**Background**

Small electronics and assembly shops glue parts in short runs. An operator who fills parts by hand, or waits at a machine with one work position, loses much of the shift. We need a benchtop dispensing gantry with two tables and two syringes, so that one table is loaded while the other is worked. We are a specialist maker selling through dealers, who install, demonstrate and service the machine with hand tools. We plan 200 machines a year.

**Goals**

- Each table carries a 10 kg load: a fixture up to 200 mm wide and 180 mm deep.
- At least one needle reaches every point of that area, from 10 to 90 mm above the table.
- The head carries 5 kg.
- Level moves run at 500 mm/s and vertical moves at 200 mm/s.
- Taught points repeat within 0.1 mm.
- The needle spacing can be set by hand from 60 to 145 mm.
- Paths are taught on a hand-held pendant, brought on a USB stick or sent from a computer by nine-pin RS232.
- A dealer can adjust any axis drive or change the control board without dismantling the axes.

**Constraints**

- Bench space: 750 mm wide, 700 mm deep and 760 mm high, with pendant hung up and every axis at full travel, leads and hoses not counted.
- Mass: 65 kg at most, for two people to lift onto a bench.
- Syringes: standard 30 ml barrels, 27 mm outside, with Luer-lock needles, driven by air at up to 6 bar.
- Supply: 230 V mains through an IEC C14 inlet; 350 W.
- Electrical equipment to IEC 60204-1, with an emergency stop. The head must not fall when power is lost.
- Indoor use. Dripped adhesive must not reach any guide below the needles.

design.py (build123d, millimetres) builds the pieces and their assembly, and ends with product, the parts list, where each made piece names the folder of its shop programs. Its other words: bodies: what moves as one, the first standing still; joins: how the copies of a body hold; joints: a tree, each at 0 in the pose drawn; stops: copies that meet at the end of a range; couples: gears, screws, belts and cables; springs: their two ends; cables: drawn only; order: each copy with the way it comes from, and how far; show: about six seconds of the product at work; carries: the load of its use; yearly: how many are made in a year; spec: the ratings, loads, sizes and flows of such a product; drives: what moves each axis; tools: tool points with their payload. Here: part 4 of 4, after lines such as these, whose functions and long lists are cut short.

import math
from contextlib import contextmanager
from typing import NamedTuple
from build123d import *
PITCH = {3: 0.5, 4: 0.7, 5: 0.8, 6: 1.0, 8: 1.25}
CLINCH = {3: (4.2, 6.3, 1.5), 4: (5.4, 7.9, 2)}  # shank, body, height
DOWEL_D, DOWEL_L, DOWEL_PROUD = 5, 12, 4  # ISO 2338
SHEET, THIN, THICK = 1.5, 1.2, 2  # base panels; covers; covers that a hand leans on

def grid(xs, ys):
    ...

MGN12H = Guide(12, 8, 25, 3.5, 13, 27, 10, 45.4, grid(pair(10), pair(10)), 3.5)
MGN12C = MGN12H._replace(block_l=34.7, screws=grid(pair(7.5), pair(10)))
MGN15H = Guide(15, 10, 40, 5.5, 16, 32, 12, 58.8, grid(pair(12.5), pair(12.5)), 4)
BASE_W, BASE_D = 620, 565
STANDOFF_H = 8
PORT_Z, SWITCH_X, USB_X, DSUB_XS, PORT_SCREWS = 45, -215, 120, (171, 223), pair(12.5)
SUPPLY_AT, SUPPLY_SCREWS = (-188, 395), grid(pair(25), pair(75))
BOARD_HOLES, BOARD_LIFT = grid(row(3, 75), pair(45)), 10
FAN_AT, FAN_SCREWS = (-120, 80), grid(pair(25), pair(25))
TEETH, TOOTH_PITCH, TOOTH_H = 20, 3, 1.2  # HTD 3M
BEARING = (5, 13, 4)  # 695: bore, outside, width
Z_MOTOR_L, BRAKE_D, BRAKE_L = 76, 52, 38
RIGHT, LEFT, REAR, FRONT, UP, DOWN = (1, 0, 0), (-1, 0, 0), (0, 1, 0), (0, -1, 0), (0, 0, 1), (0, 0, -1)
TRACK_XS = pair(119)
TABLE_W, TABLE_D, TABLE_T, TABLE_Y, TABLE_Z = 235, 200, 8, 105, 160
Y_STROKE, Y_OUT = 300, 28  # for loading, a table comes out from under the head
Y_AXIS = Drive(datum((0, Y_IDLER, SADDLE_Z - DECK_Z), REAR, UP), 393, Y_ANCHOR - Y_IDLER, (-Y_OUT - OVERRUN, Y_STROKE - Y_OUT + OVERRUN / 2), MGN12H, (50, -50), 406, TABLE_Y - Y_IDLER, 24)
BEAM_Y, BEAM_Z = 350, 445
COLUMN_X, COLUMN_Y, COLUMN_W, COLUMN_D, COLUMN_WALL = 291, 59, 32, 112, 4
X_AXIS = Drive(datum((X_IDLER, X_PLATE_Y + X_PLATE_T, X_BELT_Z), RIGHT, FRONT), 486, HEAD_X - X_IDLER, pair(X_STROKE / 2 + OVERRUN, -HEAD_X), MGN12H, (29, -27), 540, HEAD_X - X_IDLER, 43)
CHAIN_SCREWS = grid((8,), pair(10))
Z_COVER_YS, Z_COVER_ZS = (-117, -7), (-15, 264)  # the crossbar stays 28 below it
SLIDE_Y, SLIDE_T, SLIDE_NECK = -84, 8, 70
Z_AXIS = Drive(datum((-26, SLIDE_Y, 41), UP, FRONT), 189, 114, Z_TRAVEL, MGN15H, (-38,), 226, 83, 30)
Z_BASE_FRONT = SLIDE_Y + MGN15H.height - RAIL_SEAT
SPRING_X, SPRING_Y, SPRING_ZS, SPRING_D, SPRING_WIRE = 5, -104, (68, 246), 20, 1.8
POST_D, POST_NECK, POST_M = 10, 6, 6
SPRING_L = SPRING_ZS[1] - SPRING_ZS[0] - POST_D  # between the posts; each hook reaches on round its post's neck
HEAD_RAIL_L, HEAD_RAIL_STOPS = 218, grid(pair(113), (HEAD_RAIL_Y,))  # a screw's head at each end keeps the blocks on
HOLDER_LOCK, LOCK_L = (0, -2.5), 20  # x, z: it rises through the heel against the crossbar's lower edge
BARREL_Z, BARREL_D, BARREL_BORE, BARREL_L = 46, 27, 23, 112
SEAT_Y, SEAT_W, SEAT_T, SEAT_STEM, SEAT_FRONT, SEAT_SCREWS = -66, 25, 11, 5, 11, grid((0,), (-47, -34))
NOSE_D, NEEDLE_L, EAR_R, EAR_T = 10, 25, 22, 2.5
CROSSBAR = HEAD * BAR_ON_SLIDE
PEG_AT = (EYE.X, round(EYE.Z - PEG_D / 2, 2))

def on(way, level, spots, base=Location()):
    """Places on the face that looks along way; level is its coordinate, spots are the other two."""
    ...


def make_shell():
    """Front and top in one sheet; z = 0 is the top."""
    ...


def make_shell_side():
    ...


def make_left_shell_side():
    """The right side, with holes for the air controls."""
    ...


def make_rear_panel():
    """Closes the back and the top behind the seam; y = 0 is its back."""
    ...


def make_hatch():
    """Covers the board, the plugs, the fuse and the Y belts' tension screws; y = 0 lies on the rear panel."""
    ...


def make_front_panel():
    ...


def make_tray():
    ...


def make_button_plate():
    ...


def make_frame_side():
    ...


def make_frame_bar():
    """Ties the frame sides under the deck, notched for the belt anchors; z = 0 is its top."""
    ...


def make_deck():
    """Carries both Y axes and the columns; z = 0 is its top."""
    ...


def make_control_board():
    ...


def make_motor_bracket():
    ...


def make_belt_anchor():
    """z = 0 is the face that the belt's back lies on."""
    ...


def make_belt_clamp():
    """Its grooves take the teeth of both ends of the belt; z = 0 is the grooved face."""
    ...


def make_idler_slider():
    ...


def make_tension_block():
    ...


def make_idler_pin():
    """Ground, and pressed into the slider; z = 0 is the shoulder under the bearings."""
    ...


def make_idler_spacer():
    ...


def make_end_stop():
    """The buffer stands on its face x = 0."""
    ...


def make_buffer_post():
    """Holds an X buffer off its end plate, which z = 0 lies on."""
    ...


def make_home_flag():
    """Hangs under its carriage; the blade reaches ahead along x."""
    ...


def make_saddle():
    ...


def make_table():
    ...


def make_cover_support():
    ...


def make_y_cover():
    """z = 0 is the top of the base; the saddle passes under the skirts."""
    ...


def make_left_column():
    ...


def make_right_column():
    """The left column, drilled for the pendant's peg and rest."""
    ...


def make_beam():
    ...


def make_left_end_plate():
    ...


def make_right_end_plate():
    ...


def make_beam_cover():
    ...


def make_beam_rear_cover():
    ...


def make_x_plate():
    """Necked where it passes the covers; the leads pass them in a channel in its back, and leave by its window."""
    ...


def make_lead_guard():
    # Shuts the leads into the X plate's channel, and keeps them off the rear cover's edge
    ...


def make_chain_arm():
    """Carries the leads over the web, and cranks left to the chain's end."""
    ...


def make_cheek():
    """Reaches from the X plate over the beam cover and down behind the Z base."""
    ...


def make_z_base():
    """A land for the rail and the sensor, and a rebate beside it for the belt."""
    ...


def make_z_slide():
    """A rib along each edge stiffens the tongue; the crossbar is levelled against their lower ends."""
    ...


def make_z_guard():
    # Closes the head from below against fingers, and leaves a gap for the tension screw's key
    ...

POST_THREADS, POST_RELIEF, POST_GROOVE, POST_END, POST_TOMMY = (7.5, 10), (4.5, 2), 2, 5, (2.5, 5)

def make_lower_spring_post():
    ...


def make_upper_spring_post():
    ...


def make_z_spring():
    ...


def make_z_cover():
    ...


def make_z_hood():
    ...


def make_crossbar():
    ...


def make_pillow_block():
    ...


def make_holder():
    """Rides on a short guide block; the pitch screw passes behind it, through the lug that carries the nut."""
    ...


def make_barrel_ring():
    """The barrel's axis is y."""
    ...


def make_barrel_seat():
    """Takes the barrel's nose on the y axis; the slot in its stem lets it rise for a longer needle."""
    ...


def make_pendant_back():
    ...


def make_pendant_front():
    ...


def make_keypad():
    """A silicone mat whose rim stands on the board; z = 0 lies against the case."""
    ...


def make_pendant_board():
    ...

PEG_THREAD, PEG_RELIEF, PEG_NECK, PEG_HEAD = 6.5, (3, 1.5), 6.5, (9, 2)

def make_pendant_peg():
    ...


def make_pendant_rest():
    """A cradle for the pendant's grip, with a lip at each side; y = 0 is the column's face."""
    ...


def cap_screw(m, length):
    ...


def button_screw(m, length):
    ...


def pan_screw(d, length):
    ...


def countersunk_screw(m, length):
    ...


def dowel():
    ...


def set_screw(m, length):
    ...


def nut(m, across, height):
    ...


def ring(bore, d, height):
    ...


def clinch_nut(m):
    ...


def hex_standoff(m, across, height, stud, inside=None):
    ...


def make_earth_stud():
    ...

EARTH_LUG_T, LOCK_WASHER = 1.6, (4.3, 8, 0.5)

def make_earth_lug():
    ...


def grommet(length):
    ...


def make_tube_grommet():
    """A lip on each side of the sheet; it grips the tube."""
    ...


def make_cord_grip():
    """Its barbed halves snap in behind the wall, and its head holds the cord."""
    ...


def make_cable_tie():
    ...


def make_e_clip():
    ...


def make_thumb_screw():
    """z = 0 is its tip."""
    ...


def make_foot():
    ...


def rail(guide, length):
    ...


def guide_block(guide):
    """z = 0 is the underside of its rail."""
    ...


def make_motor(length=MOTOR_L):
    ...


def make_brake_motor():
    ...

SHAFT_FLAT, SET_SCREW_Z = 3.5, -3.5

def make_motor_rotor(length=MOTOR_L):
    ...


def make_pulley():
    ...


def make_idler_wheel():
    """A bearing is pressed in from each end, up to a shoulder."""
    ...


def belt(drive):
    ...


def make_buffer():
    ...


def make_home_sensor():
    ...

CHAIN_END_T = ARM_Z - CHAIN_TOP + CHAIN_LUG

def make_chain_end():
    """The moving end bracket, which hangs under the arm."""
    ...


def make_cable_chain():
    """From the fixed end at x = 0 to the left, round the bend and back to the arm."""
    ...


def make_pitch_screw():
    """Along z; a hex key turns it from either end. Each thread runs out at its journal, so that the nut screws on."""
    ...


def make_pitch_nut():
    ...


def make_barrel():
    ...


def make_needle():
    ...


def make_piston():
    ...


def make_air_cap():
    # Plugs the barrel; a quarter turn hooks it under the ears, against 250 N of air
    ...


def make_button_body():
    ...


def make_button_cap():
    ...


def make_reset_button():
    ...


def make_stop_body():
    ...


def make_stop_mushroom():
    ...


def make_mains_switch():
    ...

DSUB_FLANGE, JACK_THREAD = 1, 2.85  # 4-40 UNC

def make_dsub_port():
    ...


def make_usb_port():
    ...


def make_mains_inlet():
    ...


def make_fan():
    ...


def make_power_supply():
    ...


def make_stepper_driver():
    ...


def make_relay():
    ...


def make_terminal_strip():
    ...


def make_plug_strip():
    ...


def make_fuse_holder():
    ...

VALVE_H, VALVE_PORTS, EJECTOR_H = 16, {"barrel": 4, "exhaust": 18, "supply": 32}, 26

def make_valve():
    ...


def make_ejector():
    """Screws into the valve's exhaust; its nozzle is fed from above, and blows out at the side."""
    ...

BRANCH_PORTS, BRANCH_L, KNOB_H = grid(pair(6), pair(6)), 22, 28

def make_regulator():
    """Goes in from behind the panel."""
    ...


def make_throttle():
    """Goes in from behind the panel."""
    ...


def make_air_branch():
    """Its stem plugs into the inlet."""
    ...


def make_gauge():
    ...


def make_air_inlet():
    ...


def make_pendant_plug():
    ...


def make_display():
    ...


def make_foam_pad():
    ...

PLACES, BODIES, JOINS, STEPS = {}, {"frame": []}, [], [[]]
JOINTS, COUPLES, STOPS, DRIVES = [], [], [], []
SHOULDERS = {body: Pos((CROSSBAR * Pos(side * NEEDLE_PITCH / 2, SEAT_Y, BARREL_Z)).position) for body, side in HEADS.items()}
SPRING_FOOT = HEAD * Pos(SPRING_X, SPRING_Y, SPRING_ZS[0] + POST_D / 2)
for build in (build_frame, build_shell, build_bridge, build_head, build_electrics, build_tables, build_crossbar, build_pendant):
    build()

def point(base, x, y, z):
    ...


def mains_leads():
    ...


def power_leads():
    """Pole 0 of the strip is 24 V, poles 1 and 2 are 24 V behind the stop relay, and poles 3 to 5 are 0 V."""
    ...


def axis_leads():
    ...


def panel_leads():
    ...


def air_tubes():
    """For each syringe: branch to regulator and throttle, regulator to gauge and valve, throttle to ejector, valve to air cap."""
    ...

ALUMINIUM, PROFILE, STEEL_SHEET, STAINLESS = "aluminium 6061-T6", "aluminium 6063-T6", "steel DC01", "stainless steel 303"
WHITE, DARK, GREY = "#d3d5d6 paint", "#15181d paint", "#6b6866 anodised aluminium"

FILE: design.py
MADE = [
    (STEEL_SHEET, WHITE, ["Shell", "Shell side", "Left shell side", "Rear panel", "Hatch", "Y cover", "Beam cover", "Beam rear cover", "Z cover", "Z hood", "Pendant rest"]),
    (STEEL_SHEET, DARK, ["Front panel", "Tray"]),
    (STEEL_SHEET, "#4a4c4c paint", ["Button plate"]),
    (STEEL_SHEET, "zinc steel", ["Home flag", "Chain arm", "Lead guard", "Z guard"]),
    (PROFILE, WHITE, ["Left column", "Right column"]),
    (PROFILE, "aluminium", ["Beam"]),
    (ALUMINIUM, WHITE, ["Left end plate", "Right end plate"]),
    (ALUMINIUM, GREY, ["Table", "Crossbar"]),
    (ALUMINIUM, "#1a1a1c anodised aluminium", ["Saddle", "Z slide"]),
    (ALUMINIUM, "aluminium", ["Frame side", "Frame bar", "Deck", "Motor bracket", "Belt anchor", "Belt clamp", "Idler slider", "Tension block", "Idler spacer",
                              "End stop", "Buffer post", "Cover support", "X plate", "Cheek", "Z base", "Pillow block", "Holder", "Barrel ring", "Barrel seat"]),
    (STAINLESS, "stainless steel", ["Lower spring post", "Upper spring post"]),
    ("alloy steel 42CrMo4", "blackened steel", ["Idler pin", "Pendant peg"]),
    ("spring steel", "blackened steel", ["Z spring"]),
    ("PA12", "#1b1d22 plastic", ["Pendant back", "Pendant front"]),
    ("silicone", "#9aa0a4 plastic", ["Keypad"]),
    ("FR4", "green plastic", ["Control board", "Pendant board"]),
]
STANDARDS = {"Cap screw": "ISO4762", "Button screw": "ISO7380", "Pan screw": "ISO7045", "Countersunk screw": "ISO10642", "Set screw": "ISO4026", "Nut": "ISO4032", "Clinch nut": "CLINCH"}


def threads(places, d, depth, male=False, pitch=None):
    return [{"male": male, "d": d, "pitch": pitch or PITCH[d], "from": place.position, "to": (place * Pos(0, 0, -depth)).position} for place in places]


def axial(d, top, bottom, male=False, pitch=None):
    return threads([Pos(0, 0, top)], d, top - bottom, male, pitch)


def bought(name, material, finish, grams, tapped=(), **more):
    return {"bought": name, "material": material, "finish": finish, "grams": grams, **({"threads": tapped} if tapped else {}), **more}


def bought_block(name, guide, grams):
    return bought(f"linear guide block {name}", "steel", "steel", grams, threads(on(UP, guide.height, guide.screws), 3, guide.thread))


MOTOR = "stepper motor NEMA 23, 56 long, shaft 8 x 30, 1.8 deg, 3 A, 1.2 N m, 24 V"
BRAKE_MOTOR = "stepper motor NEMA 23, 76 long, shaft 8 x 30, 1.8 deg, 3 A, 1.9 N m, 24 V, with power-off brake 2 N m, 5 W"
BUTTON = "push button switch 16 mm, 18 x 24 head, 24 V 3 A"
STOP = "emergency stop switch 22 mm, latching, NC, 24 V 5 A"
CHAIN = "cable chain 10 x 20, R35, with tapped end brackets that grip the leads"
PITCH_SET = "lead screw T8x2, right and left hand, with two flange nuts"
PANEL_NUTS = {12: (14, 2.5, 0.75), 14: (17, 4, 1), 16: (19, 4, 1), 22: (26, 5, 1), 28: (34, 5, 1.5), 40: (46, 5, 1.5)}  # across flats, height, pitch
PIECES = {name: {"folder": name.lower().replace(" ", "_"), "material": material, "finish": finish} for material, finish, names in MADE for name in names}
PIECES |= {name: {"bought": f"{STANDARDS[kind]} {name.split()[-1]}", "finish": "blackened steel" if kind in ("Cap screw", "Set screw") else "zinc steel"}
           for name in PLACES if (kind := name.rpartition(" ")[0]) in STANDARDS}
PIECES |= {f"Panel nut M{d}": bought(f"panel nut M{d}x{pitch}", "brass", "zinc steel", round(d * height / 25), axial(d, height, 0, pitch=pitch)) for d, (_, height, pitch) in PANEL_NUTS.items()}
PIECES |= {f"{name} belt": bought(f"timing belt HTD 3M, 15 wide, {2 * drive.span + TEETH * TOOTH_PITCH} long, corded polyurethane", "rubber", "black rubber", round(drive.span * 0.08))
           for name, drive in (("X", X_AXIS), ("Y", Y_AXIS), ("Z", Z_AXIS))}
PIECES |= {
    "Tapping screw": {"bought": "TAPPING 2.9x9.5"},
    "Board standoff": {"bought": f"STANDOFF M3x{BOARD_LIFT}"},
    "Earth stud": {"bought": "STUD M4x12"},
    "E-clip": {"bought": "DIN6799 4"},
    "Dowel": {"bought": f"ISO2338 {DOWEL_D}x{DOWEL_L}"},
    "Bearing inner ring": {"bought": "BEARING 695"},
    "Bearing outer ring": {"bought": "BEARING 695"},
    "Toothed washer": bought("toothed lock washer DIN 6797 A 4.3", "steel", "zinc steel", 0.2),
    "Grommet 10": bought("sleeve grommet 5.5 x 10", "rubber", "black rubber", 0.2),
    "Grommet 18": bought("sleeve grommet 5.5 x 18", "rubber", "black rubber", 0.3),
    "Tube grommet": bought("grommet for a 4 mm tube, in a 6.6 hole", "rubber", "black rubber", 0.2),
    "Earth lug": bought("earth ring terminal M4", "copper", "zinc steel", 1),
    "Standoff M4": bought("hexagon standoff M4x8, male and female", "brass", "brass", 3, axial(4, 0, -6, True) + axial(4, STANDOFF_H, 1.2)),
    "Jack screw": bought("D-sub jack screw, 4-40 UNC inside, stud M3", "brass", "chrome", 1, axial(3, 0, -6, True)),
    "Thumb screw": bought("knurled thumb screw M4x8", "stainless steel 304", "steel", 4, axial(4, 8, 0, True)),
    "Foot": bought("rubber machine foot 38 x 12 with steel stud M8", "rubber", "black rubber", 35, axial(8, 13, 0, True)),
    "Buffer": bought("rubber buffer 15 x 8 with stud M4", "rubber", "black rubber", 4, axial(4, 0, -6, True)),
    "Cord grip": bought("strain relief bush for a 4 mm cord", "PA6", "black plastic", 0.3),
    "Pendant plug": bought("moulded D-sub plug, 9 pins, with 4-40 UNC screws", "PVC", "black plastic", 22),
    "Cable tie": bought("cable tie 3.6", "PA6", "black plastic", 0.4),
    "Y rail": bought(f"linear guide rail MGN12 x {Y_AXIS.rail_l}", "steel", "steel", 257),
    "X rail": bought(f"linear guide rail MGN12 x {X_AXIS.rail_l}", "steel", "steel", 345),
    "Z rail": bought(f"linear guide rail MGN15 x {Z_AXIS.rail_l}", "steel", "steel", 233),
    "Crossbar rail": bought(f"linear guide rail MGN12 x {HEAD_RAIL_L}", "steel", "steel", 141),
    "Guide block 12": bought_block("MGN12H", MGN12H, 54),
    "Guide block 15": bought_block("MGN15H", MGN15H, 92),
    "Short guide block": bought_block("MGN12C", MGN12C, 34),
    "Motor": bought(MOTOR, "steel", "black paint", 560),
    "Motor rotor": bought(MOTOR, "steel", "steel", 170),
    "Brake motor": bought(BRAKE_MOTOR, "steel", "black paint", 1270),
    "Brake motor rotor": bought(BRAKE_MOTOR, "steel", "steel", 280),
    "Pulley": bought("timing pulley HTD 3M, 20 teeth, bore 8", ALUMINIUM, "aluminium", 13, threads(on(RIGHT, 9, [(0, SET_SCREW_Z)]) + on(REAR, 9, [(0, SET_SCREW_Z)]), 3, 5)),
    "Idler wheel": bought("toothed idler pulley HTD 3M, 20 teeth, bored for two bearings 695", ALUMINIUM, "aluminium", 7),
    "Home sensor": bought("slotted optical sensor TCST2103 with lead, 5 V", "PC", "black plastic", 2),
    "Cable chain": bought(CHAIN, "PA6", "black plastic", 70),
    "Chain end": bought(CHAIN, "PA6", "black plastic", 7, threads(on(UP, 0, CHAIN_SCREWS), 3, CHAIN_END_T)),
    "Pitch screw": bought(PITCH_SET, "stainless steel 304", "steel", 78),
    "Pitch nut": bought(PITCH_SET, "brass", "steel", 12),
    "Barrel": bought("dispensing syringe barrel 30 ml, 27 outside, Luer lock, 7 bar", "PP", "clear", 16),
    "Needle": bought("dispensing needle 15G, metal Luer hub", "stainless steel 304", "steel", 2),
    "Piston": bought("syringe piston 30 ml", "HDPE", "white plastic", 1),
    "Air cap": bought("twist-lock syringe adapter 30 ml with seal and barb, 7 bar", "PP", "clear", 4),
    "Push button": bought(BUTTON, "PC", "black plastic", 8, axial(16, 0, -14, True, 1)),
    "Green cap": bought(BUTTON, "PC", "#1c8f68 plastic", 1),
    "Red cap": bought(BUTTON, "PC", "#9c2a36 plastic", 1),
    "Reset button": bought("push button switch 12 mm, metal, 24 V 2 A", "stainless steel 304", "chrome", 9, axial(12, 0, -14, True, 0.75)),
    "Emergency stop": bought(STOP, "PA6", "black plastic", 30, axial(22, 0, -16, True, 1)),
    "Stop mushroom": bought(STOP, "PA6", "#a3182e plastic", 8),
    "Mains switch": {"bought": "SWITCH rocker", "finish": "#7a1420 plastic"},
    "D-sub port": bought("D-sub socket, 9 pins", "steel", "zinc steel", 7),
    "USB port": bought("USB A panel socket with moulded-in nuts", "PVC", "black plastic", 8, threads(on(UP, -SHEET, grid(PORT_SCREWS, (0,))), 3, 7)),
    "Mains inlet": bought("mains inlet IEC C14 with filter and fuse, 250 V 4 A", "PA6", "black plastic", 60),
    "Fan": bought("fan 60 x 15 with M4 inserts, 24 V 2 W", "PBT-GF30", "black plastic", 35, threads(on(UP, 0, FAN_SCREWS), 4, 15)),
    "Power supply": bought("enclosed power supply 230 V to 24 V 350 W", ALUMINIUM, "aluminium", 760, threads(on(DOWN, 0, SUPPLY_SCREWS), 4, 8)),
    "Stepper driver": bought("stepper driver DM542, 20 to 50 V, 4.2 A", ALUMINIUM, "black paint", 230),
    "Stop relay": bought("timer relay 24 V 20 A, 1 W, off-delay 0.5 s", "PBT-GF30", "black plastic", 35),
    "Terminal strip": bought("terminal strip, 6 poles, 25 A", "PA6", "black plastic", 60),
    "Plug strip": bought("plug-in terminal strip with four keyed 4-pole plugs, 12 A", "PA6", "green plastic", 55),
    "Fuse holder": bought("fuse holder with blade fuse, 32 V 3 A", "PA6", "black plastic", 10),
    "Solenoid valve": bought("solenoid valve 3/2, 24 V 3 W, 8 bar", ALUMINIUM, "aluminium", 110, threads(on(UP, VALVE_H, [(VALVE_PORTS["exhaust"], 0)]), 5, 6)),
    "Ejector": bought("vacuum ejector for mounting on a valve, nozzle 0.5, M5, 7 bar", "brass", "chrome", 9, axial(5, 0, -4, True)),
    "Vacuum throttle": bought("air throttle with knob, panel mount, for 4 mm tube, 10 bar", "PBT-GF30", "black plastic", 22, axial(12, 6, -SHEET, True, 0.75)),
    "Air branch": bought("push-in branch, 6 mm stem to two 6 mm and two 4 mm tubes, 10 bar", "PBT-GF30", "black plastic", 16),
    "Air regulator": bought("air pressure regulator, panel mount, 10 bar inlet, self-relieving, with a spring for 6 bar at most", ALUMINIUM, "black plastic", 170, axial(28, 8, -SHEET, True, 1.5)),
    "Pressure gauge": bought("pressure gauge 40 mm, panel mount, 10 bar", "steel", "chrome", 60, axial(40, 0, -14, True, 1.5)),
    "Air inlet": bought("push-in bulkhead union for 6 mm tube", "brass", "chrome", 22, axial(14, 0, -14, True, 1)),
    "Foam pad": bought("self-adhesive foam pad 6 x 3", "foam", "black rubber", 0.03),
    "Display": bought("LCD module 4 inch, SPI, 5 V", "glass", "#3c464b plastic", 50),
}
for post, carrier, level, z, stud in zip(("Lower spring post", "Upper spring post"), ("Z slide", "Z base"), (SLIDE_Y - SLIDE_T, Z_BASE_FRONT), SPRING_ZS, POST_THREADS):
    PIECES[post]["threads"] = axial(POST_M, -POST_RELIEF[1], -stud, True)
    PIECES[carrier]["threads"] = threads(on(FRONT, level, [(SPRING_X, z)]), POST_M, stud)
PIECES["Pendant peg"]["threads"] = axial(4, -PEG_RELIEF[1], -PEG_THREAD, True)
PIECES["Right column"]["threads"] = threads(on(FRONT, -COLUMN_D / 2, [PEG_AT]), 4, PEG_THREAD)


def bead(pushed, **move):
    return {"move": move | {"left piston": pushed, "right piston": pushed}, "seconds": 0.4}


def copies(name, piece):
    return [place * piece for place in PLACES[name]]


if __name__ == "__main__":
    assembly = Compound(children=[
        *copies("Frame side", make_frame_side()),  # Frame side
        *copies("Frame bar", make_frame_bar()),  # Frame bar
        *copies("Deck", make_deck()),  # Deck
        *copies("End stop", make_end_stop()),  # End stop
        *copies("Buffer post", make_buffer_post()),  # Buffer post
        *copies("Motor bracket", make_motor_bracket()),  # Motor bracket
        *copies("Idler slider", make_idler_slider()),  # Idler slider
        *copies("Idler pin", make_idler_pin()),  # Idler pin
        *copies("Idler spacer", make_idler_spacer()),  # Idler spacer
        *copies("Tension block", make_tension_block()),  # Tension block
        *copies("Belt anchor", make_belt_anchor()),  # Belt anchor
        *copies("Belt clamp", make_belt_clamp()),  # Belt clamp
        *copies("Front panel", make_front_panel()),  # Front panel
        *copies("Shell", make_shell()),  # Shell
        *copies("Shell side", make_shell_side()),  # Shell side
        *copies("Left shell side", make_left_shell_side()),  # Left shell side
        *copies("Button plate", make_button_plate()),  # Button plate
        *copies("Saddle", make_saddle()),  # Saddle
        *copies("Home flag", make_home_flag()),  # Home flag
        *copies("Left column", make_left_column()),  # Left column
        *copies("Right column", make_right_column()),  # Right column
        *copies("Beam", make_beam()),  # Beam
        *copies("X plate", make_x_plate()),  # X plate
        *copies("Chain arm", make_chain_arm()),  # Chain arm
        *copies("Lead guard", make_lead_guard()),  # Lead guard
        *copies("Left end plate", make_left_end_plate()),  # Left end plate
        *copies("Right end plate", make_right_end_plate()),  # Right end plate
        *copies("Beam cover", make_beam_cover()),  # Beam cover
        *copies("Cheek", make_cheek()),  # Cheek
        *copies("Z base", make_z_base()),  # Z base
        *copies("Z slide", make_z_slide()),  # Z slide
        *copies("Lower spring post", make_lower_spring_post()),  # Lower spring post
        *copies("Upper spring post", make_upper_spring_post()),  # Upper spring post
        *copies("Z spring", make_z_spring()),  # Z spring
        *copies("Z guard", make_z_guard()),  # Z guard
        *copies("Beam rear cover", make_beam_rear_cover()),  # Beam rear cover
        *copies("Z cover", make_z_cover()),  # Z cover
        *copies("Z hood", make_z_hood()),  # Z hood
        *copies("Tray", make_tray()),  # Tray
        *copies("Control board", make_control_board()),  # Control board
        *copies("Rear panel", make_rear_panel()),  # Rear panel
        *copies("Hatch", make_hatch()),  # Hatch
        *copies("Cover support", make_cover_support()),  # Cover support
        *copies("Y cover", make_y_cover()),  # Y cover
        *copies("Table", make_table()),  # Table
        *copies("Crossbar", make_crossbar()),  # Crossbar
        *copies("Holder", make_holder()),  # Holder
        *copies("Barrel ring", make_barrel_ring()),  # Barrel ring
        *copies("Pillow block", make_pillow_block()),  # Pillow block
        *copies("Barrel seat", make_barrel_seat()),  # Barrel seat
        *copies("Pendant rest", make_pendant_rest()),  # Pendant rest
        *copies("Pendant peg", make_pendant_peg()),  # Pendant peg
        *copies("Pendant back", make_pendant_back()),  # Pendant back
        *copies("Pendant board", make_pendant_board()),  # Pendant board
        *copies("Keypad", make_keypad()),  # Keypad
        *copies("Pendant front", make_pendant_front()),  # Pendant front
        *copies("Earth lug", make_earth_lug()),  # Earth lug
        *copies("Toothed washer", ring(*LOCK_WASHER)),  # Toothed washer
        *copies("Y rail", rail(MGN12H, Y_AXIS.rail_l)),  # Y rail
        *copies("Guide block 12", guide_block(MGN12H)),  # Guide block 12
        *copies("Buffer", make_buffer()),  # Buffer
        *copies("Grommet 10", grommet(10)),  # Grommet 10
        *copies("Home sensor", make_home_sensor()),  # Home sensor
        *copies("Motor", make_motor()),  # Motor
        *copies("Motor rotor", make_motor_rotor()),  # Motor rotor
        *copies("Pulley", make_pulley()),  # Pulley
        *copies("Idler wheel", make_idler_wheel()),  # Idler wheel
        *copies("Bearing inner ring", ring(BEARING[0], 7.6, BEARING[2])),  # Bearing inner ring
        *copies("Bearing outer ring", ring(7.7, *BEARING[1:])),  # Bearing outer ring
        *copies("E-clip", make_e_clip()),  # E-clip
        *copies("Dowel", dowel()),  # Dowel
        *copies("Y belt", belt(Y_AXIS)),  # Y belt
        *copies("Earth stud", make_earth_stud()),  # Earth stud
        *copies("Mains switch", make_mains_switch()),  # Mains switch
        *copies("USB port", make_usb_port()),  # USB port
        *copies("D-sub port", make_dsub_port()),  # D-sub port
        *copies("Jack screw", hex_standoff(3, 4.75, 5, 6, JACK_THREAD)),  # Jack screw
        *copies("Green cap", make_button_cap()),  # Green cap
        *copies("Push button", make_button_body()),  # Push button
        *copies("Red cap", make_button_cap()),  # Red cap
        *copies("Reset button", make_reset_button()),  # Reset button
        *copies("Stop mushroom", make_stop_mushroom()),  # Stop mushroom
        *copies("Emergency stop", make_stop_body()),  # Emergency stop
        *copies("Grommet 18", grommet(18)),  # Grommet 18
        *copies("Tube grommet", make_tube_grommet()),  # Tube grommet
        *copies("X rail", rail(MGN12H, X_AXIS.rail_l)),  # X rail
        *copies("X belt", belt(X_AXIS)),  # X belt
        *copies("Chain end", make_chain_end()),  # Chain end
        *copies("Cable chain", make_cable_chain()),  # Cable chain
        *copies("Cable tie", make_cable_tie()),  # Cable tie
        *copies("Z rail", rail(MGN15H, Z_AXIS.rail_l)),  # Z rail
        *copies("Guide block 15", guide_block(MGN15H)),  # Guide block 15
        *copies("Brake motor", make_brake_motor()),  # Brake motor
        *copies("Brake motor rotor", make_motor_rotor(Z_MOTOR_L)),  # Brake motor rotor
        *copies("Z belt", belt(Z_AXIS)),  # Z belt
        *copies("Board standoff", ring(3, CLINCH[3][0], BOARD_LIFT)),  # Board standoff
        *copies("Power supply", make_power_supply()),  # Power supply
        *copies("Stepper driver", make_stepper_driver()),  # Stepper driver
        *copies("Stop relay", make_relay()),  # Stop relay
        *copies("Terminal strip", make_terminal_strip()),  # Terminal strip
        *copies("Plug strip", make_plug_strip()),  # Plug strip
        *copies("Fuse holder", make_fuse_holder()),  # Fuse holder
        *copies("Solenoid valve", make_valve()),  # Solenoid valve
        *copies("Ejector", make_ejector()),  # Ejector
        *copies("Foot", make_foot()),  # Foot
        *copies("Mains inlet", make_mains_inlet()),  # Mains inlet
        *copies("Fan", make_fan()),  # Fan
        *copies("Air regulator", make_regulator()),  # Air regulator
        *copies("Pressure gauge", make_gauge()),  # Pressure gauge
        *copies("Air inlet", make_air_inlet()),  # Air inlet
        *copies("Air branch", make_air_branch()),  # Air branch
        *copies("Vacuum throttle", make_throttle()),  # Vacuum throttle
        *copies("Crossbar rail", rail(MGN12C, HEAD_RAIL_L)),  # Crossbar rail
        *copies("Short guide block", guide_block(MGN12C)),  # Short guide block
        *copies("Pitch screw", make_pitch_screw()),  # Pitch screw
        *copies("Pitch nut", make_pitch_nut()),  # Pitch nut
        *copies("Barrel", make_barrel()),  # Barrel
        *copies("Needle", make_needle()),  # Needle
        *copies("Piston", make_piston()),  # Piston
        *copies("Air cap", make_air_cap()),  # Air cap
        *copies("Thumb screw", make_thumb_screw()),  # Thumb screw
        *copies("Cord grip", make_cord_grip()),  # Cord grip
        *copies("Pendant plug", make_pendant_plug()),  # Pendant plug
        *copies("Tapping screw", pan_screw(2.9, 9.5)),  # Tapping screw
        *copies("Foam pad", make_foam_pad()),  # Foam pad
        *copies("Display", make_display()),  # Display
        *copies("Button screw M4x12", button_screw(4, 12)),  # Button screw M4x12
        *copies("Button screw M4x6", button_screw(4, 6)),  # Button screw M4x6
        *copies("Button screw M4x8", button_screw(4, 8)),  # Button screw M4x8
        *copies("Cap screw M3x10", cap_screw(3, 10)),  # Cap screw M3x10
        *copies("Cap screw M3x12", cap_screw(3, 12)),  # Cap screw M3x12
        *copies("Cap screw M3x20", cap_screw(3, 20)),  # Cap screw M3x20
        *copies("Cap screw M3x25", cap_screw(3, 25)),  # Cap screw M3x25
        *copies("Cap screw M3x8", cap_screw(3, 8)),  # Cap screw M3x8
        *copies("Cap screw M4x8", cap_screw(4, 8)),  # Cap screw M4x8
        *copies("Cap screw M4x10", cap_screw(4, 10)),  # Cap screw M4x10
        *copies("Cap screw M4x12", cap_screw(4, 12)),  # Cap screw M4x12
        *copies("Cap screw M4x14", cap_screw(4, 14)),  # Cap screw M4x14
        *copies("Cap screw M4x20", cap_screw(4, 20)),  # Cap screw M4x20
        *copies("Cap screw M5x14", cap_screw(5, 14)),  # Cap screw M5x14
        *copies("Cap screw M5x16", cap_screw(5, 16)),  # Cap screw M5x16
        *copies("Cap screw M5x20", cap_screw(5, 20)),  # Cap screw M5x20
        *copies("Cap screw M6x25", cap_screw(6, 25)),  # Cap screw M6x25
        *copies("Clinch nut M3", clinch_nut(3)),  # Clinch nut M3
        *copies("Clinch nut M4", clinch_nut(4)),  # Clinch nut M4
        *copies("Countersunk screw M3x12", countersunk_screw(3, 12)),  # Countersunk screw M3x12
        *copies("Countersunk screw M4x16", countersunk_screw(4, 16)),  # Countersunk screw M4x16
        *copies("Nut M3", nut(3, 5.5, 2.4)),  # Nut M3
        *copies("Nut M4", nut(4, 7, 3.2)),  # Nut M4
        *copies("Pan screw M3x6", pan_screw(3, 6)),  # Pan screw M3x6
        *copies("Pan screw M3x8", pan_screw(3, 8)),  # Pan screw M3x8
        *copies("Panel nut M12", nut(12, *PANEL_NUTS[12][:2])),  # Panel nut M12
        *copies("Panel nut M14", nut(14, *PANEL_NUTS[14][:2])),  # Panel nut M14
        *copies("Panel nut M16", nut(16, *PANEL_NUTS[16][:2])),  # Panel nut M16
        *copies("Panel nut M22", nut(22, *PANEL_NUTS[22][:2])),  # Panel nut M22
        *copies("Panel nut M28", nut(28, *PANEL_NUTS[28][:2])),  # Panel nut M28
        *copies("Panel nut M40", nut(40, *PANEL_NUTS[40][:2])),  # Panel nut M40
        *copies("Set screw M3x5", set_screw(3, 5)),  # Set screw M3x5
        *copies("Set screw M3x20", set_screw(3, LOCK_L)),  # Set screw M3x20
        *copies("Standoff M4", hex_standoff(4, 7, STANDOFF_H, 6)),  # Standoff M4
    ])

product = {
    "name": "Benchtop dual-head, dual-table dispensing gantry",
    "yearly": 200,
    "pieces": PIECES,
    "bodies": BODIES,
    "joins": JOINS,
    "joints": JOINTS,
    "stops": STOPS,
    "couples": COUPLES,
    "drives": DRIVES,
    "springs": [{"copy": "Z spring-1", "from": ["slide", SPRING_FOOT.position], "to": ["head", (SPRING_FOOT * Pos(0, 0, SPRING_L)).position]}],
    # 230 V, 4 A fuse: inlet, front switch in the live core, supply; earth to the tray's stud, and on to the supply, the frame, the shell, both panels and the hatch.
    # 24 V, 14.6 A from the supply, in 2.5 mm2: terminal strip and fuse holder. Behind its 3 A fuse: the control board (0.9 A with valves, relay, brake, fan and pendant).
    # 24 V motor rail, 12 A peak: strip, stop relay (20 A), strip, a red and a black wire of 1.5 mm2 to each of the four 4.2 A drivers.
    # 5 V, 1 A and 3.3 V are made on the control board: drivers' inputs, home sensors, USB, pendant.
    # Motors Y1, Y2, X, Z (3 A): drivers 1 to 4 by four-core leads over the plug strip; X up the right column, Z on through the chain.
    # Home sensors Y1, Y2, X, Z: board inputs by three-core leads on the same ways. There are no encoders.
    # Z brake (0.2 A, shut without current): a board output, by a two-core lead through the chain; it opens only while the Z driver's alarm output reports it powered and sound.
    # The emergency stop feeds the coils of the relay, the brake and both valves through a latch that only Reset closes: it brakes Z and vents the syringes at once.
    # The board then ramps X and the tables to a halt in 0.25 s, and the relay drops out after 0.5 s and cuts the drives.
    # Start 1, start 2, run and stop: board inputs by two-core leads. Relay and valves: three more board outputs. Fan: a socket on the board.
    # The middle D-sub port is the computer's and the right one the pendant's, each with an RS232 line of its own.
    # Air, 4 to 6 bar, for each syringe: regulator with gauge, column, 3/2 valve, chain, air cap, piston. A throttle feeds an ejector on the valve's exhaust, which sucks the bead's end back.
    "cables": mains_leads() + power_leads() + axis_leads() + panel_leads() + air_tubes(),
    "order": STEPS[0],
    "tools": [{"on": "Crossbar-1", "at": (CROSSBAR * Pos(0, SEAT_Y - SEAT_T - NEEDLE_L, BARREL_Z)).position, "payload_kg": 5},
              *({"on": f"Table-{k + 1}", "at": (x, TABLE_Y, TABLE_Z + TABLE_T), "payload_kg": 10} for k, x in enumerate(TRACK_XS))],
    "carries": [{"on": ["Table-1"], "newtons": 100}, {"on": ["Table-2"], "newtons": 100}],
    "show": [
        {"move": {"X": -80, "Y1": 170, "Y2": -Y_OUT, "Z": 25}, "seconds": 1},
        {"move": {"Z": -70}, "seconds": 0.5},
        bead(1, Y1=60), bead(2, X=-140), bead(3, Y1=170), bead(4, X=-80),
        {"move": {"Z": 0}, "seconds": 0.4},
        {"move": {"X": 160, "Y1": -Y_OUT, "Y2": 170}, "seconds": 0.9},
        {"move": {"Z": -70}, "seconds": 0.4},
        bead(5, Y2=60), bead(6, X=100), bead(7, Y2=170), bead(8, X=160),
        {"move": {"X": 0, "Y1": 0, "Y2": 0, "Z": 0}, "seconds": 0.8},
    ],
    "spec": {"grams": 55000,
             "size": [BASE_W + KNOB_H, None, BEAM_Z + Z_COVER_ZS[1]], "volts": 230, "watts": 350,
             "loads": [{"in": f"Barrel-{k + 1}", "bar": 6} for k in range(len(SHOULDERS))],
             "flows": [{"of": "adhesive", "bar": 6, "in": point(shoulder, 0, 0, BARREL_L / 2), "out": point(shoulder, 0, 0, 1 - SEAT_T - NEEDLE_L), "bore": 0.8} for shoulder in SHOULDERS.values()]},
}
